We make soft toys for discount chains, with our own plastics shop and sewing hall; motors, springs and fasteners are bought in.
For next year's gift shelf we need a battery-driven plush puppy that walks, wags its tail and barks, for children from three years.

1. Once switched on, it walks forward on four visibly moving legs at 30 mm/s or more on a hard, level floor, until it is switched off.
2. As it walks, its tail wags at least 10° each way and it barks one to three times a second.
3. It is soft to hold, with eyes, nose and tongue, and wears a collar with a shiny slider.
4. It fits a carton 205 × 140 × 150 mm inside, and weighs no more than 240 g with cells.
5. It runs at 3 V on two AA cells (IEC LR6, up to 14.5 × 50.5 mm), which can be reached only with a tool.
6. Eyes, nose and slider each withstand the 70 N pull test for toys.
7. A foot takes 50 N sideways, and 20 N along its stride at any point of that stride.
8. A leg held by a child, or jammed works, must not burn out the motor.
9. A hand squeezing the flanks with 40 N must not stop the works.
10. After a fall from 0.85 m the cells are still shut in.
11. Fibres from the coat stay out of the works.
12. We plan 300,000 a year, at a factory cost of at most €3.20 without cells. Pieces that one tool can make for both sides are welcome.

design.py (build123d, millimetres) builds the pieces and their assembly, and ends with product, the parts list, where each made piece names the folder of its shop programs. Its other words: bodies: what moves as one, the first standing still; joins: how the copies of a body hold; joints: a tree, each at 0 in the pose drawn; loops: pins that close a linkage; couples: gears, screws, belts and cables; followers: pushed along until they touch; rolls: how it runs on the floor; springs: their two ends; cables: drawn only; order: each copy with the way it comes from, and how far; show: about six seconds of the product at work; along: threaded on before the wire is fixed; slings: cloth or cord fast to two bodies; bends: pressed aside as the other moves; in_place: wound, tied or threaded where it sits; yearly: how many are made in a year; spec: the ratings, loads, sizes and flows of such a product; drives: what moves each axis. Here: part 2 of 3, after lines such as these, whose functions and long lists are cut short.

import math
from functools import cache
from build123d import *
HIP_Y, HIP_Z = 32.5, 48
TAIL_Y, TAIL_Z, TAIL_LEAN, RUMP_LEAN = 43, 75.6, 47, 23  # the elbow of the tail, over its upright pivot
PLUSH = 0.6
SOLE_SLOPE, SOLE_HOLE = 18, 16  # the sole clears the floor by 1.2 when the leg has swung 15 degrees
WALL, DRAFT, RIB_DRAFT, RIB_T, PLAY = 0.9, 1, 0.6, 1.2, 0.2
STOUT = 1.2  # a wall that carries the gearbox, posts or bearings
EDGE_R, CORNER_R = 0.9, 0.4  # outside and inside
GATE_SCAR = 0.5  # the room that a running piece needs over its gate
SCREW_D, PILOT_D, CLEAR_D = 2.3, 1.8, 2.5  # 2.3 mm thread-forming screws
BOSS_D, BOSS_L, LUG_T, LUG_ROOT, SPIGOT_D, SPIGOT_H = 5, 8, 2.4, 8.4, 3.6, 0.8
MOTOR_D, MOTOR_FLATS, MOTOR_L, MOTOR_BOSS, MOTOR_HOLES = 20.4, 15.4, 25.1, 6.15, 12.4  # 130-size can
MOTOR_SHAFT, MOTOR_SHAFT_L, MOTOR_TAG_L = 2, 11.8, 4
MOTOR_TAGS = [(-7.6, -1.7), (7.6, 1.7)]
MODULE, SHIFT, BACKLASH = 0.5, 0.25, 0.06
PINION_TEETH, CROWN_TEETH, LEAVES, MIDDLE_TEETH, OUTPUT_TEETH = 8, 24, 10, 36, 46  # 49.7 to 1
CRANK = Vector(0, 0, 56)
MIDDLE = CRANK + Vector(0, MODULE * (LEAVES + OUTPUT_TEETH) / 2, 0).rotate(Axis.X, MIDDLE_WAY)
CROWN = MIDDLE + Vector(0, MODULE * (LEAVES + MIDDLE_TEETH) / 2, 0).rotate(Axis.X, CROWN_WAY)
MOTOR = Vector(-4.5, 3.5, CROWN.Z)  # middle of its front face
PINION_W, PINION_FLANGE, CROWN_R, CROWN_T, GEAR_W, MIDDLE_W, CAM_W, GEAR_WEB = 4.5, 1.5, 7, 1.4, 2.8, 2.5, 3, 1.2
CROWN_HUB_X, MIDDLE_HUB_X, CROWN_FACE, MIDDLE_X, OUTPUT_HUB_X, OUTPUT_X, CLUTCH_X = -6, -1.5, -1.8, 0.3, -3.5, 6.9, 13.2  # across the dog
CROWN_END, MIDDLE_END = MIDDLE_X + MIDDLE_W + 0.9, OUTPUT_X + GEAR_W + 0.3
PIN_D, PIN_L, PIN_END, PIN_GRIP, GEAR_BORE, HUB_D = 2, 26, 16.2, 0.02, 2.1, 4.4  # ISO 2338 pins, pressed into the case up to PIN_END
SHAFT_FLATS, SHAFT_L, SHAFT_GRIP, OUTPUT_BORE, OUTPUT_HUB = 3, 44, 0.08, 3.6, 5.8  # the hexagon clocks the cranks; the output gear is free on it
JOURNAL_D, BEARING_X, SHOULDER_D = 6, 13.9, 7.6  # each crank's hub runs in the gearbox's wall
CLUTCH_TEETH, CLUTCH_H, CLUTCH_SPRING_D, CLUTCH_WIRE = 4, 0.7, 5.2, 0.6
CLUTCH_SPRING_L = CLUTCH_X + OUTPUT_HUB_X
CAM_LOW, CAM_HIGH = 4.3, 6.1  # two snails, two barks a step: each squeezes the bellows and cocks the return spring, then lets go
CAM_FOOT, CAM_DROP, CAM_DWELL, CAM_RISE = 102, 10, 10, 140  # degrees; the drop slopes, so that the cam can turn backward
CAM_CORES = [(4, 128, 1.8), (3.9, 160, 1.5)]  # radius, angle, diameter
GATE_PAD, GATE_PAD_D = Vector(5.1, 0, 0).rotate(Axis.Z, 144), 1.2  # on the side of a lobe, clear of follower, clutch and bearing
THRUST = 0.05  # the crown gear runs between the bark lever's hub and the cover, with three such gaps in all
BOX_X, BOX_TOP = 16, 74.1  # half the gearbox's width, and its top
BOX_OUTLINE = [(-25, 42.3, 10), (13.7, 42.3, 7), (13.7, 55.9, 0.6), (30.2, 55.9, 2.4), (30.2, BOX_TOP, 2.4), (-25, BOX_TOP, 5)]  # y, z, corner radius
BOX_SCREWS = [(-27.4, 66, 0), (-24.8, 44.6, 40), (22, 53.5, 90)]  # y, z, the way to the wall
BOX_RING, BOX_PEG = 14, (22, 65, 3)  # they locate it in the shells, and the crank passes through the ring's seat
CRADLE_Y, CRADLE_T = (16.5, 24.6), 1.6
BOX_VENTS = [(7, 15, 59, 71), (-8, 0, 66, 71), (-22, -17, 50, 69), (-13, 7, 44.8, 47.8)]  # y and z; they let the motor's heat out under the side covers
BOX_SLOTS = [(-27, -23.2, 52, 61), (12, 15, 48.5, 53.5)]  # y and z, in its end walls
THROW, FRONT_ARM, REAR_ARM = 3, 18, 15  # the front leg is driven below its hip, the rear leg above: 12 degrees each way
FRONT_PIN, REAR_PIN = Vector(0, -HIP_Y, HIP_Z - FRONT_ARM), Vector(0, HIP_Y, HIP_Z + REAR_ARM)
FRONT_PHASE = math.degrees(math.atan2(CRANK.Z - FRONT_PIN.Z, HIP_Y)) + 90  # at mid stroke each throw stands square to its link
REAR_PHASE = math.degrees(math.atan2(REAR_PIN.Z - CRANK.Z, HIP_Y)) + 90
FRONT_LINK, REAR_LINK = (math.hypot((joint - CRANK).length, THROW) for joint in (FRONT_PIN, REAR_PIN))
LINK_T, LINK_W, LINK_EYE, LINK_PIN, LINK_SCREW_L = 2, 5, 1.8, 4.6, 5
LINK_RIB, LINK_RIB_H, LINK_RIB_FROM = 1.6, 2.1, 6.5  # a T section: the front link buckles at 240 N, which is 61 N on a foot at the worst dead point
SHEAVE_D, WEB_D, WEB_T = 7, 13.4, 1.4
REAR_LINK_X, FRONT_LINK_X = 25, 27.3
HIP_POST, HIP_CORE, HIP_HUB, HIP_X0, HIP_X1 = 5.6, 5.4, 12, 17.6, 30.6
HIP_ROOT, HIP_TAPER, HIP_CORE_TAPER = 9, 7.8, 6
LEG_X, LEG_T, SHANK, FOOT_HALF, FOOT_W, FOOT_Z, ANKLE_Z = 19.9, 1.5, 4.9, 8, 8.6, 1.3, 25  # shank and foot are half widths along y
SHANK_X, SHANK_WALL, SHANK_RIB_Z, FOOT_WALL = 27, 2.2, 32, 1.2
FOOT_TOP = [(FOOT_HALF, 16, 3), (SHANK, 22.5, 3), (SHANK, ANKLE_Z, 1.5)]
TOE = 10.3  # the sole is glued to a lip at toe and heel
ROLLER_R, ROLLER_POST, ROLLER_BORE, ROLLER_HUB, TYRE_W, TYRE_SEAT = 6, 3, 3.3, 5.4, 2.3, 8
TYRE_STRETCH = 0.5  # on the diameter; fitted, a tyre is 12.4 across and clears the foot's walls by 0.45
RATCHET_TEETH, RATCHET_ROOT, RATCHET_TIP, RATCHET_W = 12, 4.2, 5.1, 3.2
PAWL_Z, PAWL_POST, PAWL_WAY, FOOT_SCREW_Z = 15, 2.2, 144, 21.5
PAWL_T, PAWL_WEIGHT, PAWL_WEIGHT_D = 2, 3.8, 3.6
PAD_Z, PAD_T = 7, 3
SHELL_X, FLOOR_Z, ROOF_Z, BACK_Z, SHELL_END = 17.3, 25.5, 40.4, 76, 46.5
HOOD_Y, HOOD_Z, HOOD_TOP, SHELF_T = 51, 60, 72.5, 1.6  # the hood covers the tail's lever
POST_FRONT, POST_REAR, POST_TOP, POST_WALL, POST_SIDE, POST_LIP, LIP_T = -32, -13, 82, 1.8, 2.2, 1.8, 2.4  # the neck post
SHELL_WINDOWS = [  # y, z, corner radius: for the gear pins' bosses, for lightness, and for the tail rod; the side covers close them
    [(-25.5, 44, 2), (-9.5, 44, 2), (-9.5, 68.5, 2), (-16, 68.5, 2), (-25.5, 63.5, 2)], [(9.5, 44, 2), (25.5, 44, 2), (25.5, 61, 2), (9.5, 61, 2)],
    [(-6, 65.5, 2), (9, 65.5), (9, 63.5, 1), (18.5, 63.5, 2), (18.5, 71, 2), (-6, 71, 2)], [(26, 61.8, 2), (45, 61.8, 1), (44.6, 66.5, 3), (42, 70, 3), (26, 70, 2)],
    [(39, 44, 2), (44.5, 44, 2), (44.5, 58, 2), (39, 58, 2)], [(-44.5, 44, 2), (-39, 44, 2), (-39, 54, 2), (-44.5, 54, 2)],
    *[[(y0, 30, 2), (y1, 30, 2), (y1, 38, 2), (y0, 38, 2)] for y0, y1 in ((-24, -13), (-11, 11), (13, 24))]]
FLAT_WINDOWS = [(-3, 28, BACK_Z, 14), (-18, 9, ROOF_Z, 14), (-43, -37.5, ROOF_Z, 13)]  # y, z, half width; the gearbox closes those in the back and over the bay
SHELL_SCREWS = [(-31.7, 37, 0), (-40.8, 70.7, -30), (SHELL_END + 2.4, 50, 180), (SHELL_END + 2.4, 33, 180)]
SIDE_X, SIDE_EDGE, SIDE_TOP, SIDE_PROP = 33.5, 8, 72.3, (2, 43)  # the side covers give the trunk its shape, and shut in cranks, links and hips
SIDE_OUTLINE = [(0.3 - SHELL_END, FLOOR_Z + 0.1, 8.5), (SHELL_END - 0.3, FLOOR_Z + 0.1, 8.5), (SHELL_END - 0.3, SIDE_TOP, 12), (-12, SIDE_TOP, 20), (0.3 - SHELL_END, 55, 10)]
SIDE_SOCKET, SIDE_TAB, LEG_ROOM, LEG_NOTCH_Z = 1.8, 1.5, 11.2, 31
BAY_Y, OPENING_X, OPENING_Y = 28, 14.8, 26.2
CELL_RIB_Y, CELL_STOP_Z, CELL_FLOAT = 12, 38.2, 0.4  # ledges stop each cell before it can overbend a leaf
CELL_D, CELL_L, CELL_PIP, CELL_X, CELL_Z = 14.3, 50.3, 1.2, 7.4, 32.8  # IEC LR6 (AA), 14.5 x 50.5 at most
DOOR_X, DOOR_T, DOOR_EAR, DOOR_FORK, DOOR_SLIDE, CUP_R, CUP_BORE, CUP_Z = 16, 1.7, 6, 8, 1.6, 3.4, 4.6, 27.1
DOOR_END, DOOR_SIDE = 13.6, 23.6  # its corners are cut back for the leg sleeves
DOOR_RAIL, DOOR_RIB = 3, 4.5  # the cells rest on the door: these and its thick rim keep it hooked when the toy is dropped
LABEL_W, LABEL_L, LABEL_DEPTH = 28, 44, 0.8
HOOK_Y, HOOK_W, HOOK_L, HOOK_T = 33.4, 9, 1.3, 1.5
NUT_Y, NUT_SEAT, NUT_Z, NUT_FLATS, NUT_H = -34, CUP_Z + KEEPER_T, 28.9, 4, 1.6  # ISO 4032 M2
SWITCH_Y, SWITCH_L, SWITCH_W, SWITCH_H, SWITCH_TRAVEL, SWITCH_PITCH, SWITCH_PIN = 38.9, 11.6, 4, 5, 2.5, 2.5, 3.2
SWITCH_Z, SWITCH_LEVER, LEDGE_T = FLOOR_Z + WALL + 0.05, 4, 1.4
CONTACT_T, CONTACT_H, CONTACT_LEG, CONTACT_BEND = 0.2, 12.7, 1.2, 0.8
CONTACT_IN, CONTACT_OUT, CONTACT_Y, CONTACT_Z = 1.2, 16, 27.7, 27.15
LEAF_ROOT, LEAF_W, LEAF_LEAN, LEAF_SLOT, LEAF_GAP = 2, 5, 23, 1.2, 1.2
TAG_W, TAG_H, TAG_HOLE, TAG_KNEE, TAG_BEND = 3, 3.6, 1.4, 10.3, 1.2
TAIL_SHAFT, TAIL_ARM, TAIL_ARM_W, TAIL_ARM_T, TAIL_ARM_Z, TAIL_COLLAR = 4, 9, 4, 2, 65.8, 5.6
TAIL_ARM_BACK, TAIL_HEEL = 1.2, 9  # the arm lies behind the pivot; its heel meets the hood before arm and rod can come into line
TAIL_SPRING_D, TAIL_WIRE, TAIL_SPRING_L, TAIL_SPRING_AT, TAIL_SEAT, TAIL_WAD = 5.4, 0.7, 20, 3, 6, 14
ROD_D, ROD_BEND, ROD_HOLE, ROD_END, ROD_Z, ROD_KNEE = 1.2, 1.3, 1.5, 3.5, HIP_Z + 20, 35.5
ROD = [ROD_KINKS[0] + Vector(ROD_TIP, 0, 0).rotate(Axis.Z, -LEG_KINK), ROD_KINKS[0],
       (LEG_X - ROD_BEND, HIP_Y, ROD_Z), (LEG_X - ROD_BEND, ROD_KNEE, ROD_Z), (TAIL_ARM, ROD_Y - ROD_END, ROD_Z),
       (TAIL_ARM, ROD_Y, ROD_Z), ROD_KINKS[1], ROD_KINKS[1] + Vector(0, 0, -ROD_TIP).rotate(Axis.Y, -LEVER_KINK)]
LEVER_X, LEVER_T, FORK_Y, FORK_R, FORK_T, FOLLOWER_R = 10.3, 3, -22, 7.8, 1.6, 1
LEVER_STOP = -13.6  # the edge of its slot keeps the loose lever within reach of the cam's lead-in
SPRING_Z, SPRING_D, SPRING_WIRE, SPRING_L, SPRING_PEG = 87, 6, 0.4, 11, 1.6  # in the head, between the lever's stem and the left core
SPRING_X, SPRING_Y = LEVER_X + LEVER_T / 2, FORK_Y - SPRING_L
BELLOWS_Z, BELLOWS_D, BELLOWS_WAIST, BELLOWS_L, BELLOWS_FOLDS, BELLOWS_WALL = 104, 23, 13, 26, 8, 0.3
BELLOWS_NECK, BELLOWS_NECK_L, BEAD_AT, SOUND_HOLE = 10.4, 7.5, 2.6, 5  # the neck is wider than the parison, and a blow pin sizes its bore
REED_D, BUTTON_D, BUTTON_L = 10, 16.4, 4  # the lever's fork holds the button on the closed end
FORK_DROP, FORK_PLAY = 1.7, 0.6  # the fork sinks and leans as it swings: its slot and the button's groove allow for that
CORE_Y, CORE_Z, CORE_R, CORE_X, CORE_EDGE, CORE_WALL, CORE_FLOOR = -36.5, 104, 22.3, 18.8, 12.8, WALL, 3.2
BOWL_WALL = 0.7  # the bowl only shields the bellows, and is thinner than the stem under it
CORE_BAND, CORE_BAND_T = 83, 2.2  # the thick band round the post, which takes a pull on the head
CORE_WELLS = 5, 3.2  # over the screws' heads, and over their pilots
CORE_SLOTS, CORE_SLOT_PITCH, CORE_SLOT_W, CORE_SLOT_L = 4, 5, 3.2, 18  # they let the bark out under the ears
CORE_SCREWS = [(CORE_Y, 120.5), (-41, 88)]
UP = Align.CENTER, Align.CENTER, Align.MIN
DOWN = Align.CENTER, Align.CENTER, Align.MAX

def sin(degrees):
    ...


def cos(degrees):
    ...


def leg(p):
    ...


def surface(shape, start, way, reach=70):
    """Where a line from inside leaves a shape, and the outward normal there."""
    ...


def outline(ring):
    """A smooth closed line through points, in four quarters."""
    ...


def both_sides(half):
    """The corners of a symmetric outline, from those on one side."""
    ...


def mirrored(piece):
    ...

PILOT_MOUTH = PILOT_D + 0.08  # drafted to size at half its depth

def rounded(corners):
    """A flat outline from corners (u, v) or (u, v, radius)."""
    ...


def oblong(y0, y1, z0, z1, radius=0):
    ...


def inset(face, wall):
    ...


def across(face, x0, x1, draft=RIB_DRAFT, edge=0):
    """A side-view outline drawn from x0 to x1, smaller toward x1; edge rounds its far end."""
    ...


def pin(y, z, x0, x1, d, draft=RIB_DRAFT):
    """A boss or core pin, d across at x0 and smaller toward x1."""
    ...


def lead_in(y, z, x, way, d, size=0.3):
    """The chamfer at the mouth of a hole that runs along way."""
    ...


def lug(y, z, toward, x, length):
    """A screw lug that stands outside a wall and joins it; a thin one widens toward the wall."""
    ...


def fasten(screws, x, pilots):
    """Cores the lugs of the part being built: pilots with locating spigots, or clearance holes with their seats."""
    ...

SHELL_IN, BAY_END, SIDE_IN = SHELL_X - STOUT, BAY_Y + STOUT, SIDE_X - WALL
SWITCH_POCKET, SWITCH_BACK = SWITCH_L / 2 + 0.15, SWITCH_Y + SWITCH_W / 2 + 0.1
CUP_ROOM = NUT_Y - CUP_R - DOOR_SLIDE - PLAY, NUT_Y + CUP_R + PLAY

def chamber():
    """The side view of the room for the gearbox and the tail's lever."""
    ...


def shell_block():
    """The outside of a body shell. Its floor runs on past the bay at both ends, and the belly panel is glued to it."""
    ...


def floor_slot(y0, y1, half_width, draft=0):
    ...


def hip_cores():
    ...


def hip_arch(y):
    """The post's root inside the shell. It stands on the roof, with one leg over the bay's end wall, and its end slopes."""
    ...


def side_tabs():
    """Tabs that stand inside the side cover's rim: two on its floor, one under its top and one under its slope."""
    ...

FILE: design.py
def body_shell(left):
    with BuildPart() as shell:
        add(shell_block())
        add([lug(*screw, 0, BOSS_L if left else LUG_T) for screw in SHELL_SCREWS])
        add(across(chamber(), 0, SHELL_IN, DRAFT), mode=Mode.SUBTRACT)
        neck = oblong(POST_FRONT + POST_WALL, POST_REAR - POST_WALL, BACK_Z - 4, POST_TOP + 2)  # the bark lever comes up through the post
        add(across(neck, 0, SHELL_X - POST_SIDE, DRAFT), mode=Mode.SUBTRACT)
        add([across(rounded(window), SHELL_IN, SHELL_X, 0) for window in SHELL_WINDOWS], mode=Mode.SUBTRACT)
        add([across(oblong(y0, y1, z - 2, z + 2), 0, half, DRAFT) for y0, y1, z, half in FLAT_WINDOWS], mode=Mode.SUBTRACT)
        # bay for two IEC LR6 cells, with ribs that the contacts wedge behind
        add(across(oblong(-BAY_Y, BAY_Y, FLOOR_Z + STOUT, ROOF_Z), 0, SHELL_IN, DRAFT), mode=Mode.SUBTRACT)
        add(floor_slot(-OPENING_Y, OPENING_Y, OPENING_X, DRAFT), mode=Mode.SUBTRACT)
        rib = CONTACT_Y - CONTACT_LEG + 0.04
        add([across(oblong(*sorted((end * rib, end * (rib - 1))), FLOOR_Z + 1, ROOF_Z + 0.2), SHELL_IN, OPENING_X + 0.1, 0) for end in (-1, 1)])
        add([across(oblong(y - WALL / 2, y + WALL / 2, FLOOR_Z + 1, ROOF_Z + 0.2), SHELL_IN, OPENING_X - 0.05, 0) for y in (-CELL_RIB_Y, CELL_RIB_Y)])  # keep the cells on their leaves
        plus = 1 if left else -1
        for end, stop in ((plus, CELL_L / 2 - CELL_PIP + CELL_FLOAT), (-plus, CELL_L / 2 + CELL_FLOAT)):  # ledges for the cell's shoulder and its flat end
            add(across(oblong(*sorted((end * (stop - 0.1), end * (stop + RIB_T))), CELL_STOP_Z, ROOF_Z + 0.5), SHELL_IN, CELL_X - 4))
        # the plus tag leaves through the end wall and the minus tag through the roof; a peg of the other shell shuts each slot, so the two can't meet
        knee = CONTACT_Z + TAG_KNEE
        if left:
            add(across(oblong(BAY_Y - 1, BAY_END + 1, knee - 0.2, knee + TAG_BEND + 0.6), 0, CONTACT_IN + TAG_W + 0.5), mode=Mode.SUBTRACT)
            add(across(oblong(BAY_Y - 1.4, BAY_Y - 0.1, ROOF_Z, ROOF_Z + STOUT), 0, PLAY - CONTACT_IN))
        else:
            add(across(oblong(BAY_Y - 1.5, BAY_Y, ROOF_Z - 2, ROOF_Z + 3), 0, CONTACT_IN + TAG_W + 0.5), mode=Mode.SUBTRACT)
            add(across(oblong(BAY_Y, BAY_END, knee - 0.1, knee + TAG_BEND + 0.5), 0, PLAY - CONTACT_IN))
        # pocket for the switch, with a ledge over each of its sides and a slot for its slider
        front, top = SWITCH_Y - SWITCH_W / 2 - 0.05, SWITCH_Z + SWITCH_H + 0.1
        add(across(oblong(BAY_END, SWITCH_BACK, FLOOR_Z + WALL, ROOF_Z + 3), 0, SWITCH_POCKET), mode=Mode.SUBTRACT)
        add(across(oblong(BAY_END + 1, SWITCH_BACK - 1, top + 2, ROOF_Z - 1, 1), SWITCH_POCKET, SWITCH_POCKET + STOUT, 0), mode=Mode.SUBTRACT)
        ledge = [(front - LEDGE_T, FLOOR_Z + 0.8), (front, FLOOR_Z + 0.8), (front, top), (SWITCH_Y - 1, top), (SWITCH_Y - 1, top + LEDGE_T), (front - LEDGE_T, top + LEDGE_T)]
        add(across(rounded(ledge), SWITCH_POCKET, 0))
        add(across(oblong(SWITCH_Y + 1, SWITCH_BACK + 0.4, top, top + LEDGE_T), SWITCH_POCKET, 0))
        add(floor_slot(SWITCH_Y - 1.5, SWITCH_Y + 1.5, SWITCH_TRAVEL + 0.5), mode=Mode.SUBTRACT)
        # slot for the door's hook, room for its cup, and pocket for an ISO 4032 M2 nut
        add(floor_slot(BAY_END + 0.4, HOOK_Y, HOOK_W / 2 + PLAY), mode=Mode.SUBTRACT)
        add(across(oblong(*CUP_ROOM, FLOOR_Z - 1, NUT_SEAT), 0, CUP_R + PLAY), mode=Mode.SUBTRACT)
        add(across(oblong(NUT_Y - NUT_FLATS / 2 - 0.05, NUT_Y + NUT_FLATS / 2 + 0.05, NUT_Z, NUT_Z + NUT_H + 0.1), 0, 0.6 * NUT_FLATS, 0), mode=Mode.SUBTRACT)
        with Locations((0, NUT_Y, NUT_Z + 1)):
            Cylinder(1.15, 6, mode=Mode.SUBTRACT)
        add(across(oblong(TAIL_Y - 3.5, HOOD_Y - WALL, HOOD_Z, HOOD_Z + SHELF_T), SHELL_IN, 0))  # the tail turns in this shelf and in the hood's top
        with Locations((0, TAIL_Y, HOOD_Z - 1)):
            Cylinder(TAIL_SHAFT / 2 + 0.12, 20, align=UP, mode=Mode.SUBTRACT)
        for y in (-HIP_Y, HIP_Y):
            post = pin(y, HIP_Z, SHELL_X, SIDE_IN, HIP_POST)
            add([post.chamfer(0.3, None, post.edges().sort_by(Axis.X)[-1:]), pin(y, HIP_Z, SHELL_X, HIP_X1, HIP_ROOT, HIP_TAPER), hip_arch(y)])
            add(pin(y, HIP_Z, SIDE_IN, SIDE_IN - 6.5, PILOT_MOUTH), mode=Mode.SUBTRACT)
        fillet([edge for edge in shell.edges().filter_by(GeomType.CIRCLE) if math.isclose(edge.radius, HIP_ROOT / 2)], CORNER_R)
        add(hip_cores(), mode=Mode.SUBTRACT)
        add(side_tabs())
        for y, z, d in ((CRANK.Y, CRANK.Z, BOX_RING), BOX_PEG):
            add(pin(y, z, SHELL_IN, SHELL_X, d + 0.15, 0), mode=Mode.SUBTRACT)
            add(lead_in(y, z, SHELL_IN, 1, d + 0.15), mode=Mode.SUBTRACT)
        fasten(SHELL_SCREWS, 0, left)
    return shell.part


def make_left_shell():
    return body_shell(True)


def make_right_shell():
    return mirrored(body_shell(False))


def side_block(wall=0):
    outer = rounded(SIDE_OUTLINE)
    return across(inset(outer, wall) if wall else outer, SHELL_X, SIDE_X - wall, DRAFT, SIDE_EDGE - wall)


@cache
def make_left_side_cover():
    near, top = HIP_Y - LEG_ROOM, LEG_NOTCH_Z
    with BuildPart() as cover:
        add(side_block())
        add(side_block(WALL), mode=Mode.SUBTRACT)
        for end in (-1, 1):
            notch = [(near, FLOOR_Z - 1), (near, top, 1), (SHELL_END + FLOOR_Z - top, top, 1), (SHELL_END + 1, FLOOR_Z - 1)]
            add(across(rounded([(end * y, *rest) for y, *rest in notch]), SHELL_X, SIDE_X), mode=Mode.SUBTRACT)
            mouth = SIDE_IN - SIDE_SOCKET  # socket for the hip's post, and the hole for its screw
            add(pin(end * HIP_Y, HIP_Z, SIDE_IN, mouth, HIP_POST + 2 * WALL, 2))
            add([pin(end * HIP_Y, HIP_Z, mouth, SIDE_IN, HIP_POST - 0.2), lead_in(end * HIP_Y, HIP_Z, mouth, 1, HIP_POST - 0.2)], mode=Mode.SUBTRACT)
            add(pin(end * HIP_Y, HIP_Z, SIDE_IN, SIDE_X, CLEAR_D, 0), mode=Mode.SUBTRACT)
        add(pin(*SIDE_PROP, SIDE_IN, SHELL_X, 2.8))  # bears on the shell, so that a hand's grip can't press the cover onto the crank
    return cover.part


def make_right_side_cover():
    return mirrored(make_left_side_cover())


def make_battery_door():
    seat, heel, tip, fork, rail = CUP_Z - FLOOR_Z, HOOK_Y - 0.1, HOOK_Y + HOOK_L, HOOK_Y + 2 * HOOK_L, OPENING_X - PLAY - WALL / 2
    side = [(DOOR_EAR, NUT_Y - CUP_R - WALL, 2), (DOOR_EAR, -BAY_END),
            (DOOR_END, -BAY_END, 2), (DOOR_X, -DOOR_SIDE, 3), (DOOR_X, DOOR_SIDE, 3), (DOOR_END, BAY_END, 2),
            (DOOR_FORK, BAY_END), (DOOR_FORK, fork, 1), (HOOK_W / 2 + 0.1, fork), (HOOK_W / 2 + 0.1, heel)]
    hook = [(heel - HOOK_T, 0), (heel, 0), (heel, WALL + 0.15), (tip, WALL + 0.3), (tip, WALL + HOOK_T + 0.15), (heel - HOOK_T, WALL + HOOK_T + 0.15)]
    with BuildPart() as door:
        extrude(rounded(both_sides(side)), -DOOR_T, dir=(0, 0, 1))
        with BuildSketch(Plane.XY.offset(-DOOR_T)):  # recess for the warning label
            RectangleRounded(LABEL_W, LABEL_L, 2)
        extrude(amount=LABEL_DEPTH, taper=DRAFT, mode=Mode.SUBTRACT)
        with Locations((0, NUT_Y, 0)):  # cup that sinks the head of an ISO 7045 M2 screw
            Cylinder(CUP_R, seat, align=UP)
            with Locations((0, 0, seat - WALL)):
                Cylinder(CUP_BORE / 2, 3, align=DOWN, mode=Mode.SUBTRACT)
            Cylinder(1.1, 6, mode=Mode.SUBTRACT)
        add(across(rounded(hook), -HOOK_W / 2, HOOK_W / 2, 0))
        for x, height in ((-rail, DOOR_RAIL), (0, DOOR_RIB), (rail, DOOR_RAIL)):  # rails that guide it in the opening, and a rib between the cells
            with BuildSketch():
                with Locations((x, 0)):
                    Rectangle(WALL, 2 * (OPENING_Y - abs(x) * sin(DRAFT) - DOOR_SLIDE - PLAY))
            extrude(amount=height, taper=RIB_DRAFT)
            fillet(door.edges(Select.LAST).filter_by(Axis.Y).group_by(Axis.Z)[0], CORNER_R)
    return door.part


# ---------------------------------------------------------------- battery contacts
def leaf_length():
    """The straight part of a contact's leaf, which reaches from the plate to the cell's end."""
    rise = (CONTACT_Y - CONTACT_T - CELL_L / 2) - CONTACT_BEND * (1 - cos(LEAF_LEAN))
    return rise / sin(LEAF_LEAN)


def contact(hands):
    """A plate on z = 0 for the left cell, the right one or both, with its outer edges turned up and a spring leaf lanced for each."""
    t, bend = CONTACT_T, CONTACT_BEND
    with BuildPart() as plate:
        with BuildSketch(Plane.XZ):
            Rectangle(2 * CONTACT_OUT, 4, align=(Align.CENTER, Align.MIN))
            fillet(vertices().group_by(Axis.Y)[0], bend + t)
            with BuildSketch(mode=Mode.SUBTRACT):
                with Locations((0, 2.5 + t)):
                    RectangleRounded(2 * (CONTACT_OUT - t), 5, bend)
            Rectangle(2 * CONTACT_OUT, CONTACT_LEG, align=(Align.CENTER, Align.MIN), mode=Mode.INTERSECT)
        extrude(amount=-CONTACT_H)
        for hand in hands:
            with Locations((hand * CELL_X, LEAF_ROOT, 0)):
                Box(LEAF_W + 2 * LEAF_SLOT, leaf_length() + LEAF_GAP, 2, align=(Align.CENTER, Align.MIN, Align.CENTER), mode=Mode.SUBTRACT)
            with BuildSketch(Plane.YZ.offset(hand * CELL_X - LEAF_W / 2)):
                with BuildLine():
                    curve = JernArc((LEAF_ROOT, t), (1, 0), bend, LEAF_LEAN)
                    PolarLine(curve @ 1, leaf_length(), LEAF_LEAN)
                    offset(amount=t, side=Side.RIGHT)
                make_face()
            extrude(amount=LEAF_W)
        if len(hands) == 1:
            split(bisect_by=Plane((hand * CONTACT_IN, 0, 0), z_dir=(hand, 0, 0)))
        with Locations(pilot(hands)):
            Cylinder(TAG_HOLE / 2, 2, mode=Mode.SUBTRACT)
    return plate.part


def pilot(hands):
    """The hole that leads a contact through its die."""
    return sum(hands) * CELL_X, CONTACT_H - 1.7


def make_plus_contact():
    with BuildPart() as plate:
        add(contact([1]))
        with Locations((CONTACT_IN, TAG_KNEE, 0)):
            Box(TAG_W + 1, CONTACT_H, CONTACT_T, align=Align.MIN, mode=Mode.SUBTRACT)
        with BuildSketch(Plane.YZ.offset(CONTACT_IN)):  # the solder tag is bent back
            with BuildLine():
                knee = JernArc((TAG_KNEE, 0), (1, 0), TAG_BEND, -90)
                PolarLine(knee @ 1, TAG_H, -90)
                offset(amount=CONTACT_T, side=Side.LEFT)
            make_face()
        extrude(amount=TAG_W)
        with Locations(Location((CONTACT_IN + TAG_W / 2, TAG_KNEE + TAG_BEND, TAG_W / 2 - TAG_BEND - TAG_H), (90, 0, 0))):
            Cylinder(TAG_HOLE / 2, 1, mode=Mode.SUBTRACT)
    return plate.part


def make_minus_contact():
    with BuildPart() as plate:
        add(contact([-1]))
        with Locations((-CONTACT_IN - TAG_W / 2, CONTACT_H, 0)):  # solder tag
            Box(TAG_W, TAG_H + WALL, CONTACT_T, align=(Align.CENTER, Align.MIN, Align.MIN))
            with Locations((0, TAG_H + WALL - TAG_W / 2, 0)):
                Cylinder(TAG_HOLE / 2, 2, mode=Mode.SUBTRACT)
    return plate.part


def make_bridge_contact():
    return contact([-1, 1])


# ---------------------------------------------------------------- gearbox
BOX_IN = BOX_X - STOUT
MOTOR_REAR = MOTOR.Y + MOTOR_L


def gearbox_block(left):
    """The outside of a gearbox half; the right one is built as its mirror image."""
    return across(rounded(BOX_OUTLINE), MOTOR.X if left else -MOTOR.X, BOX_X, DRAFT, EDGE_R)


def gearbox_half(left):
    part = MOTOR.X if left else -MOTOR.X
    low, high = MOTOR.Z - MOTOR_FLATS / 2 - 0.5, MOTOR.Z + MOTOR_FLATS / 2 + 0.5
    bulkhead = MOTOR.Y - 1.5, MOTOR.Y + 0.05
    with BuildPart() as box:
        add(gearbox_block(left))
        add([lug(*screw, part, BOSS_L if left else LUG_T) for screw in BOX_SCREWS])
        add(across(inset(rounded(BOX_OUTLINE), STOUT), part, BOX_IN, DRAFT, CORNER_R), mode=Mode.SUBTRACT)
        add([across(oblong(*vent, 1.4), BOX_IN, BOX_X, 0) for vent in BOX_VENTS], mode=Mode.SUBTRACT)
        add([across(oblong(*slot), part, BOX_IN - 2) for slot in BOX_SLOTS], mode=Mode.SUBTRACT)
        window = MOTOR_BOSS / 2 + 0.1  # for the motor's rear boss and tags
        add(across(oblong(MOTOR_REAR - 1, MOTOR_REAR + 3, MOTOR.Z - window, MOTOR.Z + window), part, part + MOTOR_TAGS[1][0] + WALL), mode=Mode.SUBTRACT)
        if left:
            add([across(oblong(y - CRADLE_T / 2, y + CRADLE_T / 2, low, high), BOX_IN, part + 4) for y in CRADLE_Y])
            add(motor_room(part), mode=Mode.SUBTRACT)  # cradle for a 130-size can
            add(across(oblong(*bulkhead, MOTOR.Z + window + 0.4, high), BOX_IN, part))
            add(across(oblong(FORK_Y - 4, LEVER_STOP, high - 3, high + 3), part, LEVER_X + LEVER_T + 0.5), mode=Mode.SUBTRACT)  # the bark lever comes out here
        else:
            add(across(oblong(bulkhead[0] + 0.2, MOTOR.Y - 0.1, CRANK.Z + 4, high), BOX_IN, part))
            with Locations(Location((part, MOTOR.Y, MOTOR.Z), (90, 0, 0))):
                Cylinder(MOTOR_BOSS / 2 + 0.05, 4, mode=Mode.SUBTRACT)
        for gear, end in ((CROWN, LEVER_X + LEVER_T + THRUST if left else THRUST - CROWN_HUB_X), (MIDDLE, PLAY + (MIDDLE_END + GATE_SCAR if left else -MIDDLE_HUB_X))):
            add(pin(gear.Y, gear.Z, BOX_IN, end, HUB_D))
            if left:  # each ISO 2338 pin is pressed into the case, and so stands upright for the cover
                add(pin(gear.Y, gear.Z, BOX_X, PIN_END + WALL, HUB_D, 2))
                add(pin(gear.Y, gear.Z, end, PIN_END, PIN_D - PIN_GRIP, 0), mode=Mode.SUBTRACT)
            else:  # a blind socket, so that the pin can't walk out of the case; its boss is cored from outside
                stop = PIN_L - PIN_END + PLAY
                add([pin(gear.Y, gear.Z, stop, end, PIN_D + 0.04, -RIB_DRAFT), pin(gear.Y, gear.Z, BOX_X, stop + STOUT, PIN_D)], mode=Mode.SUBTRACT)
            add(lead_in(gear.Y, gear.Z, end, 1, PIN_D), mode=Mode.SUBTRACT)
        add([pin(*BOX_PEG[:2], BOX_X, SHELL_X, BOX_PEG[2], 2), pin(CRANK.Y, CRANK.Z, BOX_X, SHELL_X, BOX_RING, 2)])
        add(pin(CRANK.Y, CRANK.Z, SHELL_X, BOX_X, BOX_RING - 2.1 * WALL, 2), mode=Mode.SUBTRACT)
        add([pin(CRANK.Y, CRANK.Z, BOX_IN, x, JOURNAL_D + PLAY + 2.1 * WALL, 2) for x in (BEARING_X, SHELL_X)])  # the crank's bearing
        add(pin(CRANK.Y, CRANK.Z, BEARING_X, SHELL_X, JOURNAL_D + PLAY, 0), mode=Mode.SUBTRACT)
        add(lead_in(CRANK.Y, CRANK.Z, SHELL_X, -1, JOURNAL_D + PLAY, 0.2), mode=Mode.SUBTRACT)
        fasten(BOX_SCREWS, part, left)
    return box.part


def motor_room(x):
    with BuildPart() as room:
        with BuildSketch(Plane.XZ.offset(-MOTOR.Y)):
            with Locations((x, MOTOR.Z)):
                Circle(MOTOR_D / 2 + 0.05)
                Rectangle(MOTOR_D + 1, MOTOR_FLATS + 0.1, mode=Mode.INTERSECT)
        extrude(amount=2 - MOTOR_L)
    return room.part


def make_gearbox_case():
    return gearbox_half(True)


def make_gearbox_cover():
    return mirrored(gearbox_half(False))


def teeth(count, shift, tip):
    """An involute gear, 20 degrees, with a tooth on +x; tip is its addendum in modules."""
    pitch = MODULE * count / 2
    base, root, top = pitch * cos(20), pitch + MODULE * (shift - 1.25), pitch + MODULE * tip
    involute = lambda r: math.sqrt(max((r / base) ** 2 - 1, 0)) - math.acos(min(base / r, 1))
    half = lambda r: math.degrees((MODULE * (math.pi / 2 + 2 * shift * sin(20) / cos(20)) - BACKLASH) / (2 * pitch) + involute(pitch) - involute(r))
    start, step, edges = max(base, root), 360 / count, []
    for k in range(count):
        at = lambda r, side, k=k: (r * cos(k * step + side * half(r)), r * sin(k * step + side * half(r)))
        flank = start, (2 * start + top) / 3, top
        edges += [Edge.make_three_point_arc(*[at(r, side) for r in flank]) for side in (-1, 1)]
        edges += [Edge.make_line(at(top, -1), at(top, 1)), Edge.make_line(at(root, 1), at(root, -1, k + 1))]
        edges += [Edge.make_line(at(root, side), at(start, side)) for side in (-1, 1) if start > root]
    face = Face(Wire(edges))
    return Plane.XY * (face if face.normal_at().Z > 0 else -face)


def hub(z0, z1, d):
    return Solid.make_cone(d / 2, d / 2 - abs(z1 - z0) * math.tan(math.radians(RIB_DRAFT)), abs(z1 - z0), Plane((0, 0, z0), z_dir=(0, 0, z1 - z0)))


def bore(z0, z1, d):
    """A hole along z with a lead-in at z0."""
    way = math.copysign(1, z1 - z0)
    with BuildPart() as hole:
        with BuildSketch(Plane.XZ):
            Polygon((0, z0), (d / 2 + 0.25, z0), (d / 2, z0 + 0.3 * way), (d / 2, z1), (0, z1), align=None)
        revolve(axis=Axis.Z)
    return hole.part


def web(z, inner, outer):
    """Thins the wheel being built between its hub and its rim."""
    add(Solid.make_cylinder(outer, GEAR_WEB, Plane.XY.offset(z)) - Solid.make_cylinder(inner, GEAR_WEB, Plane.XY.offset(z)), mode=Mode.SUBTRACT)


def make_motor_pinion():
    with BuildPart() as gear:
        extrude(teeth(PINION_TEETH, 0.15, 1), PINION_W)
        Cylinder(MODULE * (PINION_TEETH / 2 + 1) + 0.1, PINION_FLANGE, align=DOWN)
        add(bore(-PINION_FLANGE, PINION_W, MOTOR_SHAFT - 0.06), mode=Mode.SUBTRACT)
    return gear.part


def make_crown_gear():
    back = CROWN_FACE + CROWN_T
    with BuildPart() as gear:
        with Locations((0, 0, CROWN_FACE)):
            Cylinder(CROWN_R, CROWN_T, align=UP)
        with BuildPart(mode=Mode.PRIVATE) as tooth:  # face teeth: steeper at the inner end, as the pinion rolls them
            for radius, root, tip in ((CROWN_R - 1.2, 0.95, 0.42), (CROWN_R - 0.2, 1.4, 0.22)):
                with BuildSketch(Plane.YZ.offset(radius)):
                    Polygon(*both_sides([(root / 2, CROWN_FACE), (tip / 2, CROWN_FACE - 2 * MODULE)]), align=None)
            loft(ruled=True)
        with PolarLocations(0, CROWN_TEETH):
            add(tooth.part)
        extrude(Pos(0, 0, back) * teeth(LEAVES, SHIFT, 1.1), CROWN_END - back)
        add(hub(CROWN_FACE, CROWN_HUB_X, HUB_D))
        add(bore(CROWN_HUB_X, CROWN_END, GEAR_BORE), mode=Mode.SUBTRACT)
    return gear.part


def make_middle_gear():
    back = MIDDLE_X + MIDDLE_W
    with BuildPart() as gear:
        extrude(Pos(0, 0, MIDDLE_X) * teeth(MIDDLE_TEETH, -SHIFT, 1 - SHIFT), MIDDLE_W)
        web(MIDDLE_X, HUB_D / 2, MODULE * MIDDLE_TEETH / 2 - 2.1)
        extrude(Pos(0, 0, back) * teeth(LEAVES, SHIFT, 1.1), MIDDLE_END - back)
        add(hub(MIDDLE_X, MIDDLE_HUB_X, HUB_D))
        add(bore(MIDDLE_HUB_X, MIDDLE_END, GEAR_BORE), mode=Mode.SUBTRACT)
    return gear.part


def cam_outline():
    """Two snails, each a sloping drop, a dwell on top, an even spiral and a dwell at the bottom."""
    polar = lambda radius, angle: (radius * cos(angle), radius * sin(angle))
    with BuildSketch() as cam:
        with BuildLine():
            for foot in (CAM_FOOT, CAM_FOOT + 180):
                top = foot + CAM_DROP + CAM_DWELL
                drop = Line(polar(CAM_LOW, foot), polar(CAM_HIGH, foot + CAM_DROP))
                CenterArc((0, 0), CAM_HIGH, foot + CAM_DROP, CAM_DWELL)
                Spline(*[polar(CAM_HIGH - (CAM_HIGH - CAM_LOW) * k / 8, top + CAM_RISE * k / 8) for k in range(9)])
                CenterArc((0, 0), CAM_LOW, top + CAM_RISE, foot + 180 - top - CAM_RISE)
        make_face()
        fillet([cam.vertices().sort_by_distance(crest)[0] for crest in (drop @ 1, -(drop @ 1))], 0.3)
    return cam.sketch


def clutch_teeth(play=0):
    """Ridges with flanks of 45 degrees, as they stand on the output gear's hub."""
    base = 0.4 + CLUTCH_H + play
    ridge = both_sides([(base + 0.1, CLUTCH_X - 0.1), (base - CLUTCH_H - play, CLUTCH_X + CLUTCH_H + play)])
    with BuildPart() as ridges:
        with PolarLocations(0, CLUTCH_TEETH):
            add(across(rounded(ridge), 0, JOURNAL_D, 0))
    return ridges.part


def output_bore():
    return hub(OUTPUT_HUB_X, CLUTCH_X + CLUTCH_H, OUTPUT_BORE + 0.3)


def make_output_gear():
    back, face = OUTPUT_X + GEAR_W, OUTPUT_X + GEAR_W + CAM_W
    with BuildPart() as gear:
        extrude(Pos(0, 0, OUTPUT_X) * teeth(OUTPUT_TEETH, -SHIFT, 1 - SHIFT), GEAR_W)
        web(OUTPUT_X, OUTPUT_HUB / 2, MODULE * OUTPUT_TEETH / 2 - 2.2)
        extrude(Pos(0, 0, back) * cam_outline(), CAM_W, dir=(0, 0, 1))
        with Locations((0, 0, face)):  # leads the follower onto the bark cam
            Cone(CAM_LOW - 0.1, CAM_LOW - 0.1 - (CLUTCH_X - face), CLUTCH_X - face, align=UP)
        with BuildSketch(Plane.XY.offset(back)):  # each lobe is cored
            for radius, angle, d in CAM_CORES:
                with PolarLocations(radius, 2, angle):
                    Circle(d / 2)
        extrude(amount=CLUTCH_X - back, mode=Mode.SUBTRACT)
        add(Pos(GATE_PAD) * hub(face, CLUTCH_X + CLUTCH_H, GATE_PAD_D))
        add([clutch_teeth() & Solid.make_cylinder(JOURNAL_D / 2 - 0.1, SHELL_X), hub(OUTPUT_X, OUTPUT_HUB_X, OUTPUT_HUB)])
        add(output_bore(), mode=Mode.SUBTRACT)
    return gear.part


def make_clutch_spring():
    return coil(CLUTCH_SPRING_D, CLUTCH_WIRE, CLUTCH_SPRING_L)


def hexagon(flats):
    with BuildSketch() as shape:
        RegularPolygon(flats / 2, 6, major_radius=False)
    return shape.sketch


def make_crankshaft():
    with BuildPart() as shaft:
        extrude(hexagon(SHAFT_FLATS), SHAFT_L / 2, both=True)
    return shaft.part

def crank(hand):
    """Journal, shoulder, web, a sheave for the rear link and a pin for the front link, along z as far out as they sit."""
    sheave, crank_pin = ((hand * THROW * cos(phase), THROW * sin(phase)) for phase in (REAR_PHASE, FRONT_PHASE))
    cheek, shoulder, end = REAR_LINK_X - PLAY, FRONT_LINK_X - 0.15, FRONT_LINK_X + LINK_T + PLAY
    with BuildPart() as throw:
        add([hub(SHELL_X + PLAY, CLUTCH_X, JOURNAL_D + 0.04), hub(cheek - WEB_T, SHELL_X + PLAY, SHOULDER_D)])
        for centre, d, z0, z1 in (((0, 0), WEB_D, cheek - WEB_T, cheek), (sheave, SHEAVE_D, cheek, shoulder), (crank_pin, LINK_PIN, shoulder, end)):
            with Locations((*centre, z0)):
                Cylinder(d / 2, z1 - z0, align=UP)
        chamfer(throw.edges().group_by(Axis.Z)[-1], 0.2)
        extrude(hexagon(SHAFT_FLATS - SHAFT_GRIP), SHAFT_L / 2, mode=Mode.SUBTRACT)  # pressed on until the shaft bottoms
        with Locations((0, 0, CLUTCH_X)):
            Cone(OUTPUT_BORE / 2 + 0.1, SHAFT_FLATS / 2 - 0.1, 0.8, align=UP, mode=Mode.SUBTRACT)
        if hand > 0:
            add(clutch_teeth(0.02), mode=Mode.SUBTRACT)
        with Locations((*crank_pin, end)):
            Cylinder(PILOT_D / 2, LINK_SCREW_L + 0.6, align=DOWN, mode=Mode.SUBTRACT)
    return throw.part


def make_left_crank():
    return crank(1)


def make_right_crank():
    return crank(-1)


def link(length, big_end):
    eyes = (0, big_end), (length, LINK_PIN)
    with BuildPart() as bar:
        with BuildSketch():
            Rectangle(length, LINK_W, align=(Align.MIN, Align.CENTER))
            for x, d in eyes:
                with Locations((x, 0)):
                    Circle(d / 2 + LINK_EYE)
            fillet([corner for corner in vertices() if math.isclose(abs(corner.Y), LINK_W / 2, abs_tol=0.001)], 3)
            for x, d in eyes:
                with Locations((x, 0)):
                    Circle((d + PLAY) / 2, mode=Mode.SUBTRACT)
        extrude(amount=LINK_T)
        ends, top = (LINK_RIB_FROM, length - LINK_PIN), LINK_T + LINK_RIB_H
        with BuildSketch(Plane.XZ):
            Polygon((ends[0], LINK_T), (ends[1], LINK_T), (ends[1] - 3, top), (ends[0] + 3, top), align=None)
        extrude(amount=LINK_RIB / 2, both=True)
    return bar.part


def make_front_link():
    return link(FRONT_LINK, LINK_PIN)


def make_rear_link():
    return link(REAR_LINK, SHEAVE_D)


# ---------------------------------------------------------------- legs and feet
LEG_FLOOR = LEG_X + LEG_T
COVER_X = LEG_FLOOR + FOOT_W
COVER_OUT = COVER_X + STOUT
FOOT_POSTS = [(ROLLER_R, ROLLER_POST), (PAWL_Z, PAWL_POST)]


def foot_side():
    """It follows the sole, and its cheeks keep the pile off the tyres."""
    return rounded(both_sides([(0, FOOT_Z, 4), (FOOT_HALF, under_foot(FOOT_HALF)), *FOOT_TOP]))


def under_foot(y):
    return FOOT_Z + y * sin(SOLE_SLOPE) / cos(SOLE_SLOPE)


def hip_bore():
    """It keeps its play when the hub lies against the shell, so that the taper can't wedge."""
    return pin(0, HIP_Z, HIP_X0, HIP_X1, HIP_ROOT + PLAY, HIP_TAPER) + lead_in(0, HIP_Z, HIP_X0, 1, HIP_ROOT + PLAY)


def leg_core(link_z, link_x):
    """A tray that opens outward, with the hip at y = 0."""
    pin_end, inner = link_x + LINK_T + PLAY, SHANK - SHANK_WALL
    room = inset(rounded(both_sides([(FOOT_HALF, -2), *FOOT_TOP])), FOOT_WALL)  # open below, where the roller stands out
    lip = [(FOOT_HALF - 0.5, under_foot(FOOT_HALF - 0.5)), (TOE, under_foot(TOE)), (TOE, under_foot(TOE) + WALL), (FOOT_HALF - 0.5, under_foot(TOE) + WALL)]
    with BuildPart() as limb:
        add([across(foot_side(), LEG_X, COVER_X, DRAFT), *(across(rounded([(end * y, z) for y, z in lip]), LEG_X, COVER_X) for end in (-1, 1))])
        add(across(rounded(both_sides([(SHANK, ANKLE_Z - 2), (SHANK, HIP_Z + SHANK, SHANK - 0.3)])), LEG_X, SHANK_X, DRAFT))
        add(across(room, COVER_X, LEG_FLOOR, DRAFT), mode=Mode.SUBTRACT)
        add(across(oblong(-inner, inner, ANKLE_Z + 0.5, HIP_Z - 2), SHANK_X, LEG_FLOOR, DRAFT), mode=Mode.SUBTRACT)
        add(across(oblong(0.4 - inner, inner - 0.4, SHANK_RIB_Z + 3, HIP_Z - HIP_HUB / 2 - STOUT, 2), LEG_FLOOR, LEG_X), mode=Mode.SUBTRACT)
        for end in (-1, 1):  # the walls stand out at the back too, where the moment is largest
            add(across(oblong(*sorted((end * inner, end * SHANK)), SHANK_RIB_Z, HIP_Z), LEG_X, HIP_X0 + PLAY, DRAFT))
        if link_z > HIP_Z:  # arm for the link and the tail rod
            add(across(rounded(both_sides([(SHANK - 0.2, HIP_Z), (3, ROD_Z + 2.8, 2.7)])), LEG_X, LEG_FLOOR, 0))
            add(across(rounded(both_sides([(SHANK - 0.5, HIP_Z), (3, link_z)])), LEG_FLOOR, link_x - 2 * PLAY))
            add(across(rounded(both_sides([(2, HIP_Z + SHANK + 0.2), (1.4, link_z - 3.4)])), link_x, LEG_FLOOR), mode=Mode.SUBTRACT)
            add(pin(0, ROD_Z, LEG_X, LEG_FLOOR, ROD_HOLE, 0), mode=Mode.SUBTRACT)
        add([pin(0, link_z, LEG_FLOOR, link_x - PLAY, LINK_PIN + LINK_EYE), pin(0, link_z, link_x - PLAY, pin_end, LINK_PIN, 0)])
        add([pin(0, z, LEG_FLOOR, COVER_OUT, d + 0.1) for z, d in FOOT_POSTS])
        add([pin(0, HIP_Z, LEG_X, HIP_X0, HIP_HUB), pin(0, HIP_Z, LEG_X, HIP_X1, HIP_HUB, HIP_TAPER)])
        add(lug(0, FOOT_SCREW_Z, 90, LEG_FLOOR, FOOT_W))
        add(hip_bore(), mode=Mode.SUBTRACT)
        add([pin(0, link_z, pin_end, LEG_X, PILOT_MOUTH), pin(0, FOOT_SCREW_Z, COVER_X, LEG_FLOOR, PILOT_MOUTH)], mode=Mode.SUBTRACT)
    return limb.part


def make_front_leg():
    return leg_core(FRONT_PIN.Z, FRONT_LINK_X)


def make_rear_leg():
    return leg_core(REAR_PIN.Z, REAR_LINK_X)


def make_foot_cover():
    with BuildPart() as cover:
        add(across(inset(foot_side(), 0.2), COVER_X, COVER_OUT, 0))
        add([pin(0, z, COVER_X, COVER_OUT, d, 0) for z, d in (*FOOT_POSTS, (FOOT_SCREW_Z, CLEAR_D))], mode=Mode.SUBTRACT)
    return cover.part


def paw_pad_outline():
    """The inside of the paw, and the window for the foot."""
    rim = [surface(leg, (0, 0, PAD_Z + PAD_T - 1), (sin(turn), cos(turn), 0))[0] for turn in range(0, 360, 15)]
    with BuildSketch() as shape:
        add(Face(outline([Vector(p.X, p.Y) * (1 - PLUSH / math.hypot(p.X, p.Y)) for p in rim[::-1]])))
        RectangleRounded(COVER_OUT - LEG_X, 2 * FOOT_HALF - 0.1, 0.5, mode=Mode.SUBTRACT)
    return shape.sketch


def make_paw_pad():
    with BuildPart() as pad:  # fills out the paw
        extrude(paw_pad_outline(), PAD_T, dir=(0, 0, 1))
    return pad.part


def make_roller():
    step = 360 / RATCHET_TEETH
    with BuildPart() as roller:
        with BuildSketch():
            tooth = (RATCHET_TIP, 0), (RATCHET_TIP, 4), (RATCHET_ROOT, step)  # radius, angle
            Polygon(*[(r * cos(k * step + turn), r * sin(k * step + turn)) for k in range(RATCHET_TEETH) for r, turn in tooth], align=None)
        extrude(amount=RATCHET_W / 2, both=True)
        Cylinder(TYRE_SEAT / 2, FOOT_W - 2 * PLAY - 2 * GATE_SCAR)  # the seats end short of the hub, and the gate lies on one
        Cylinder(ROLLER_HUB / 2, FOOT_W - 2 * PLAY)
        add(bore(PLAY - FOOT_W / 2, FOOT_W / 2, ROLLER_BORE), mode=Mode.SUBTRACT)
    return roller.part


def make_tyre():
    with BuildPart() as tyre:  # as moulded, before it is stretched on its seat
        Cylinder(ROLLER_R, TYRE_W)
        fillet(tyre.edges().filter_by(GeomType.CIRCLE), 0.5)
        Cylinder((TYRE_SEAT - TYRE_STRETCH) / 2, TYRE_W, mode=Mode.SUBTRACT)
    return tyre.part


def make_pawl():
    """Hangs ahead of the ratchet. Its weight drops it in, five times as hard as its post rubs, and the load draws it deeper."""
    reach = RATCHET_ROOT + 0.12
    y, z = reach * cos(PAWL_WAY - 2), reach * sin(PAWL_WAY - 2) + ROLLER_R - PAWL_Z
    with BuildPart() as pawl:
        with BuildSketch():
            Polygon((y, z), (-3, -4), (-1, -1), (-1, 1), (-PAWL_WEIGHT, 1), (-5.3, 0), (-5.4, -3.6), (y + 1.3 * cos(PAWL_WAY), z + 1.3 * sin(PAWL_WAY)), align=None)
        extrude(amount=PAWL_T / 2, both=True)
        with Locations((-PAWL_WEIGHT, 0)):
            Cylinder(PAWL_WEIGHT_D / 2, FOOT_W - 6 * PLAY)
        Cylinder(2.15, FOOT_W - 2 * PLAY)
        add(bore(PLAY - FOOT_W / 2, FOOT_W / 2, PAWL_POST + 0.3), mode=Mode.SUBTRACT)
    return pawl.part


# ---------------------------------------------------------------- tail and bark
def make_tail_lever():
    elbow, half = TAIL_Z - TAIL_ARM_Z, TAIL_ARM_W / 2
    with BuildPart() as lever:
        with Locations((0, 0, HOOD_Z - 0.5 - TAIL_ARM_Z)):
            Cylinder(TAIL_SHAFT / 2 - 0.02, TAIL_Z - HOOD_Z + 0.5, align=UP)
        with Locations(*[(0, 0, z - TAIL_ARM_Z) for z in (HOOD_Z + SHELF_T + 0.1 + WALL / 2, HOOD_TOP - STOUT - PLAY - WALL / 2)]):
            Cylinder(TAIL_COLLAR / 2, WALL)  # collars between the shelf and the hood's top
        with Locations((0, 0, elbow)):
            Sphere(TAIL_SHAFT / 2 + 0.2)
        with Locations(Location((0, 0, elbow), (-TAIL_LEAN, 0, 0))):  # the spring is pushed on this spigot
            Cylinder(TAIL_SPRING_D / 2 - TAIL_WIRE + 0.045, TAIL_SPRING_AT + TAIL_SEAT, align=UP)
        chamfer(lever.edges().filter_by(GeomType.CIRCLE).sort_by(Axis.Z)[-1], 0.4)
        section = oblong(TAIL_ARM_BACK - half, TAIL_ARM_BACK + half, -TAIL_ARM_T / 2, TAIL_ARM_T / 2)
        arm, heel = across(section, 0, TAIL_ARM + half), across(section, 0, -TAIL_HEEL)
        add(arm.fillet(half - 0.3, arm.edges().group_by(Axis.X)[-1].filter_by(Axis.Z)))
        add(heel.fillet(half - 0.3, heel.edges().group_by(Axis.X)[0].filter_by(Axis.Z)))
        with Locations((TAIL_ARM, TAIL_ARM_BACK, 0)):
            Cylinder(ROD_HOLE / 2, 4, mode=Mode.SUBTRACT)
    return lever.part


def make_tail_rod():
    with BuildPart() as wire:
        with BuildLine() as path:
            for before, corner, after in zip(ROD, ROD[1:], ROD[2:]):
                inward, outward = (Vector(corner) - Vector(before)).normalized(), (Vector(after) - Vector(corner)).normalized()
                back = ROD_BEND * math.tan(math.radians(inward.get_angle(outward)) / 2)
                run = Line(before if before is ROD[0] else bend @ 1, Vector(corner) - inward * back)
                bend = TangentArc(run @ 1, Vector(corner) + outward * back, tangent=inward)
            Line(bend @ 1, ROD[-1])
        with BuildSketch(Plane(ROD[0], z_dir=Vector(ROD[1]) - Vector(ROD[0]))):
            Circle(ROD_D / 2)
        sweep(path=path.line)
    return wire.part


def coil(outer, wire, length):
    with BuildPart() as spring:
        Cylinder(outer / 2, length, align=UP)
        Cylinder(outer / 2 - wire, length, align=UP, mode=Mode.SUBTRACT)
    return spring.part


def make_tail_spring():
    return coil(TAIL_SPRING_D, TAIL_WIRE, TAIL_SPRING_L)


def make_return_spring():
    return coil(SPRING_D, SPRING_WIRE, SPRING_L)


def lever_bore():
    return pin(CROWN.Y, CROWN.Z, CROWN_END, LEVER_X + LEVER_T, GEAR_BORE + 0.15)


def make_bark_lever():
    """A bell crank on the crown gear's pin: its follower rides on the cam, and its fork pushes and pulls the bellows."""
    y, z, low, clear, top = CROWN.Y, CROWN.Z, CRANK.Z + CAM_LOW + 0.02, CRANK.Z + CAM_HIGH + 0.6, BELLOWS_Z + FORK_R + FORK_DROP
    follower = [(-FOLLOWER_R, clear, 0.4), (-FOLLOWER_R, low, FOLLOWER_R - 0.02), (FOLLOWER_R, low, FOLLOWER_R - 0.02), (FOLLOWER_R, z + 0.5, 1)]
    peg = [(FORK_Y - u, SPRING_Z + v) for u, v in ((0, 1.9), (SPRING_PEG, 1.5), (SPRING_PEG, -1.5), (0, -1.9))]  # holds the spring's end
    side = [(y - 2.4, z - 2.8, 2), *follower, (y + 3, z + 2.6, 3), (FORK_Y + 6.4, BACK_Z - 2, 4), (FORK_Y + FORK_T + PLAY, top), (FORK_Y, top), *peg, (FORK_Y, BACK_Z - 2, 8)]
    slot = (BELLOWS_NECK + FORK_DROP) / 2 + PLAY
    with BuildPart() as lever:
        add(across(rounded(side), LEVER_X, LEVER_X + LEVER_T, 0))
        add(pin(y, z, LEVER_X, CROWN_END + THRUST, HUB_D))
        add(across(oblong(FORK_Y, FORK_Y + FORK_T, BELLOWS_Z - FORK_R, top), LEVER_X, -4))
        with BuildSketch(Plane.XZ.offset(-FORK_Y)):  # the fork opens to the right
            with Locations((0, BELLOWS_Z + FORK_DROP / 2)):
                SlotOverall(2 * slot, BELLOWS_NECK + 2 * PLAY, rotation=90)
                Polygon((0, slot), (-5, slot + 0.5), (-5, -slot - 0.5), (0, -slot), align=None)
            Polygon((LEVER_X, top), (LEVER_X + LEVER_T, top - LEVER_T), (LEVER_X + LEVER_T, top), align=None)  # clears the head core
        extrude(amount=-2 * FORK_T, mode=Mode.SUBTRACT)
        add(lever_bore(), mode=Mode.SUBTRACT)
    return lever.part


def bellows_side(past):
    """From the button on the closed end, over the folds and the bead, to past the neck's mouth."""
    pitch, mouth = BELLOWS_L / BELLOWS_FOLDS, BELLOWS_L + BELLOWS_NECK_L + past
    outer, waist, neck = BELLOWS_D / 2, BELLOWS_WAIST / 2, BELLOWS_NECK / 2
    # the corners lie beyond crest and waist by as much as their rounding takes off
    folds = [corner for k in range(BELLOWS_FOLDS) for corner in ((outer + 3.4, (k + 0.5) * pitch, 0.7), (waist - 1.25, (k + 1) * pitch, 0.25))][:-1]
    bead = [(neck, BELLOWS_L + BEAD_AT - 0.8, 0.2), (neck + 1.2, BELLOWS_L + BEAD_AT, 0.8), (neck, BELLOWS_L + BEAD_AT + 2.2, 1)]
    groove = -FORK_T - FORK_PLAY
    button = [(-1, -BUTTON_L), (BUTTON_D / 2, -BUTTON_L, 1), (BUTTON_D / 2, groove, 0.6), (neck, groove, 0.2), (neck, 0, 0.2)]
    return rounded([*button, (waist, 0, 1), *folds, (waist, BELLOWS_L, 1), (neck, BELLOWS_L, 0.2), *bead, (neck, mouth), (-1, mouth)])


def bellows_form(wall=0, past=0):
    with BuildPart() as body:
        with BuildSketch(Plane.XZ):
            add(inset(bellows_side(past), wall) if wall else bellows_side(past))
            split(bisect_by=Plane.YZ)
        revolve(axis=Axis.Z)
    return body.part


def make_bellows():
    with BuildPart() as bellows:
        add(bellows_form())
        add(bellows_form(BELLOWS_WALL, 1), mode=Mode.SUBTRACT)
    return bellows.part


@cache
def core_bowl(wall=0):
    with BuildPart() as bowl:
        side = rounded([(0, 0), (CORE_X - wall, 0), (CORE_X - wall, CORE_R - wall - CORE_X * sin(DRAFT), CORE_EDGE - wall), (0, CORE_R - wall)])
        revolve(Plane.XY.offset(CORE_Z) * Pos(0, CORE_Y) * side, Axis((0, CORE_Y, CORE_Z), (1, 0, 0)))
    return bowl.part


@cache
def core_block(wall=0):
    chin, nape, side = POST_FRONT - POST_LIP - PLAY - CORE_BAND_T, POST_REAR + POST_LIP + PLAY + CORE_BAND_T, SHELL_X + PLAY + CORE_BAND_T
    band, floor = (size * wall / CORE_WALL for size in (CORE_BAND_T, CORE_FLOOR))
    back = nape - CORE_BAND_T + CORE_WALL
    stem = rounded([(chin + 1, CORE_BAND - 3), (back, CORE_BAND - 3), (back, CORE_BAND + 2, 3), (FORK_Y + 6, CORE_Z - 3, 2), (chin + 1, CORE_Z - 3)])
    with BuildPart() as block:
        add(core_bowl(BOWL_WALL if wall else 0))
        add(across(inset(stem, wall) if wall else stem, 0, SHELL_X + PLAY + CORE_WALL - wall))
        add(across(oblong(chin + band, nape - band, BACK_Z + 0.1 + floor, CORE_BAND - wall, 0 if wall else 1), 0, side - band))
    return block.part


def core_wells(left):
    """The wells that reach the screws from outside, those that core the pilots' bosses, and the window behind the spring's peg."""
    wells = [pin(y, z, CORE_X + 1, BOSS_L if left else LUG_T, CORE_WELLS[left]) for y, z in CORE_SCREWS]
    window = across(oblong(SPRING_Y - 0.1, SPRING_Y + SPRING_PEG + PLAY, SPRING_Z - 2.4, SPRING_Z + 2.4), CORE_X + 1, SPRING_X + 1)
    return wells + [window] * left


def head_core(left):
    collar_y = FORK_Y - BELLOWS_L - 0.2
    with BuildPart() as core:
        add(core_block())
        add(core_block(CORE_WALL), mode=Mode.SUBTRACT)
        bosses = [pin(y, z, CORE_X, 0, CORE_WELLS[left] + 2 * BOWL_WALL + 0.05) for y, z in CORE_SCREWS]
        yoke = across(oblong(collar_y - 1.4, collar_y + 0.15, BELLOWS_Z - FORK_R, BELLOWS_Z + FORK_R), CORE_X, 0)  # holds the bellows' neck both ways
        add([rib & core_bowl(CORE_WALL / 2) for rib in (*bosses, yoke)])
        if left:  # seat and peg for the return spring
            add(across(oblong(SPRING_Y - 1.4, SPRING_Y + 0.05, SPRING_Z - 3.5, SPRING_Z + 3.5), SHELL_X + 0.5, SPRING_X - 3.5))
            add(across(oblong(SPRING_Y - 0.5, SPRING_Y + SPRING_PEG, SPRING_Z - 2.2, SPRING_Z + 2.2), SPRING_X + 1, SPRING_X - 1))
        add(core_wells(left), mode=Mode.SUBTRACT)
        with BuildSketch(Plane.YZ.offset(CORE_X)):
            with Locations((CORE_Y, CORE_Z)), GridLocations(CORE_SLOT_PITCH, 0, CORE_SLOTS, 1):
                SlotOverall(CORE_SLOT_L, CORE_SLOT_W, rotation=90)
        extrude(amount=-4 * CORE_WALL, mode=Mode.SUBTRACT)
        add(across(oblong(POST_FRONT - 0.1, POST_REAR + 0.1, BACK_Z - 2, BACK_Z + CORE_FLOOR + 0.5), 0, SHELL_X + 0.1), mode=Mode.SUBTRACT)  # closes round the neck post
        with Locations(Location((0, collar_y, BELLOWS_Z), (90, 0, 0))):
            Cylinder(BELLOWS_NECK / 2, 4, mode=Mode.SUBTRACT)  # seat for the bellows' neck
            Cylinder(SOUND_HOLE / 2, CORE_R, align=UP, mode=Mode.SUBTRACT)  # lets air and sound through, but not the reed
        fasten(CORE_SCREWS, 0, left)
    return core.part


def make_left_head_core():
    return head_core(True)


def make_right_head_core():
    return mirrored(head_core(False))


# ---------------------------------------------------------------- bought parts
def make_motor():
    with BuildPart() as motor:
        for less, z0, z1 in ((0, 0, 2 - MOTOR_L), (0.6, 2 - MOTOR_L, -MOTOR_L)):  # can and end cap
            with BuildSketch(Plane.XY.offset(z0)):
                Circle((MOTOR_D - less) / 2)
                Rectangle(MOTOR_D + 1, MOTOR_FLATS - less, mode=Mode.INTERSECT)
            extrude(amount=z1 - z0)
        fillet(motor.faces().sort_by(Axis.Z)[-1].edges(), 0.8)
        Cylinder(MOTOR_BOSS / 2, 1.6, align=UP)
        Cylinder(MOTOR_SHAFT / 2 + 0.02, 12, mode=Mode.SUBTRACT)
        with PolarLocations(MOTOR_HOLES / 2, 2):
            Cylinder(1, 3, mode=Mode.SUBTRACT)
        with Locations((0, 0, -MOTOR_L)):
            Cylinder(MOTOR_BOSS / 2, 2.1, align=DOWN)
            with Locations(*MOTOR_TAGS):
                Box(0.4, 1.8, MOTOR_TAG_L, align=DOWN)
    return motor.part


def make_motor_shaft():
    with BuildPart() as shaft:
        with Locations((0, 0, MOTOR_SHAFT_L)):
            Cylinder(MOTOR_SHAFT / 2, MOTOR_SHAFT_L + 5.9, align=DOWN)
        chamfer(shaft.edges().group_by(Axis.Z)[-1], 0.2)
    return shaft.part


def make_capacitor():
    span = math.dist(*MOTOR_TAGS)
    with BuildPart() as disc:
        Cylinder(2.3, 2.2, align=DOWN)
        fillet(disc.edges().filter_by(GeomType.CIRCLE), 0.8)
        with Locations(Location((0, 0, -0.25), (0, 90, 0))):
            Cylinder(0.25, span + 1)
    return disc.part


def make_fuse():
    with BuildPart() as fuse:
        with Locations(Location((0, 0, 6.3), (0, 90, 0))):
            Cylinder(3.1, 2.4)
        fillet(fuse.edges().filter_by(GeomType.CIRCLE), 0.9)
        with Locations((0, -2.5), (0, 2.5)):
            Cylinder(0.25, 6, align=UP)
    return fuse.part


def make_switch():
    with BuildPart() as body:
        Box(SWITCH_L, SWITCH_W, SWITCH_H, align=UP)
        Box(2.7 + SWITCH_TRAVEL, 2.2, 2, mode=Mode.SUBTRACT)
        with Locations(*[(k * SWITCH_PITCH, 0, SWITCH_H) for k in (-1, 0, 1)]):
            Box(0.6, 0.4, SWITCH_PIN, align=UP)
    return body.part


def make_switch_slider():
    with BuildPart() as slider:
        with Locations((0, 0, 0.95)):
            Box(2.5, 2, SWITCH_LEVER + 0.95, align=DOWN)
    return slider.part


def make_reed():
    with BuildPart() as reed:
        Cylinder(REED_D / 2, BELLOWS_NECK_L - 1, align=DOWN)  # stretches the neck by 2%
        Cylinder(BELLOWS_NECK / 2, 1, align=UP)
        with Locations((0, 0, BEAD_AT + 0.3 - BELLOWS_NECK_L)):  # a rib that settles in the neck's bead
            Cone(REED_D / 2 - 0.1, REED_D / 2 + 0.18, 0.6, align=DOWN)
            Cone(REED_D / 2 + 0.18, REED_D / 2 - 0.1, 0.6, align=UP)
        Cylinder(3.5, 20, mode=Mode.SUBTRACT)
        with Locations((0, -1, -1)):
            Box(8, 0.3, 5, align=DOWN)
    return reed.part
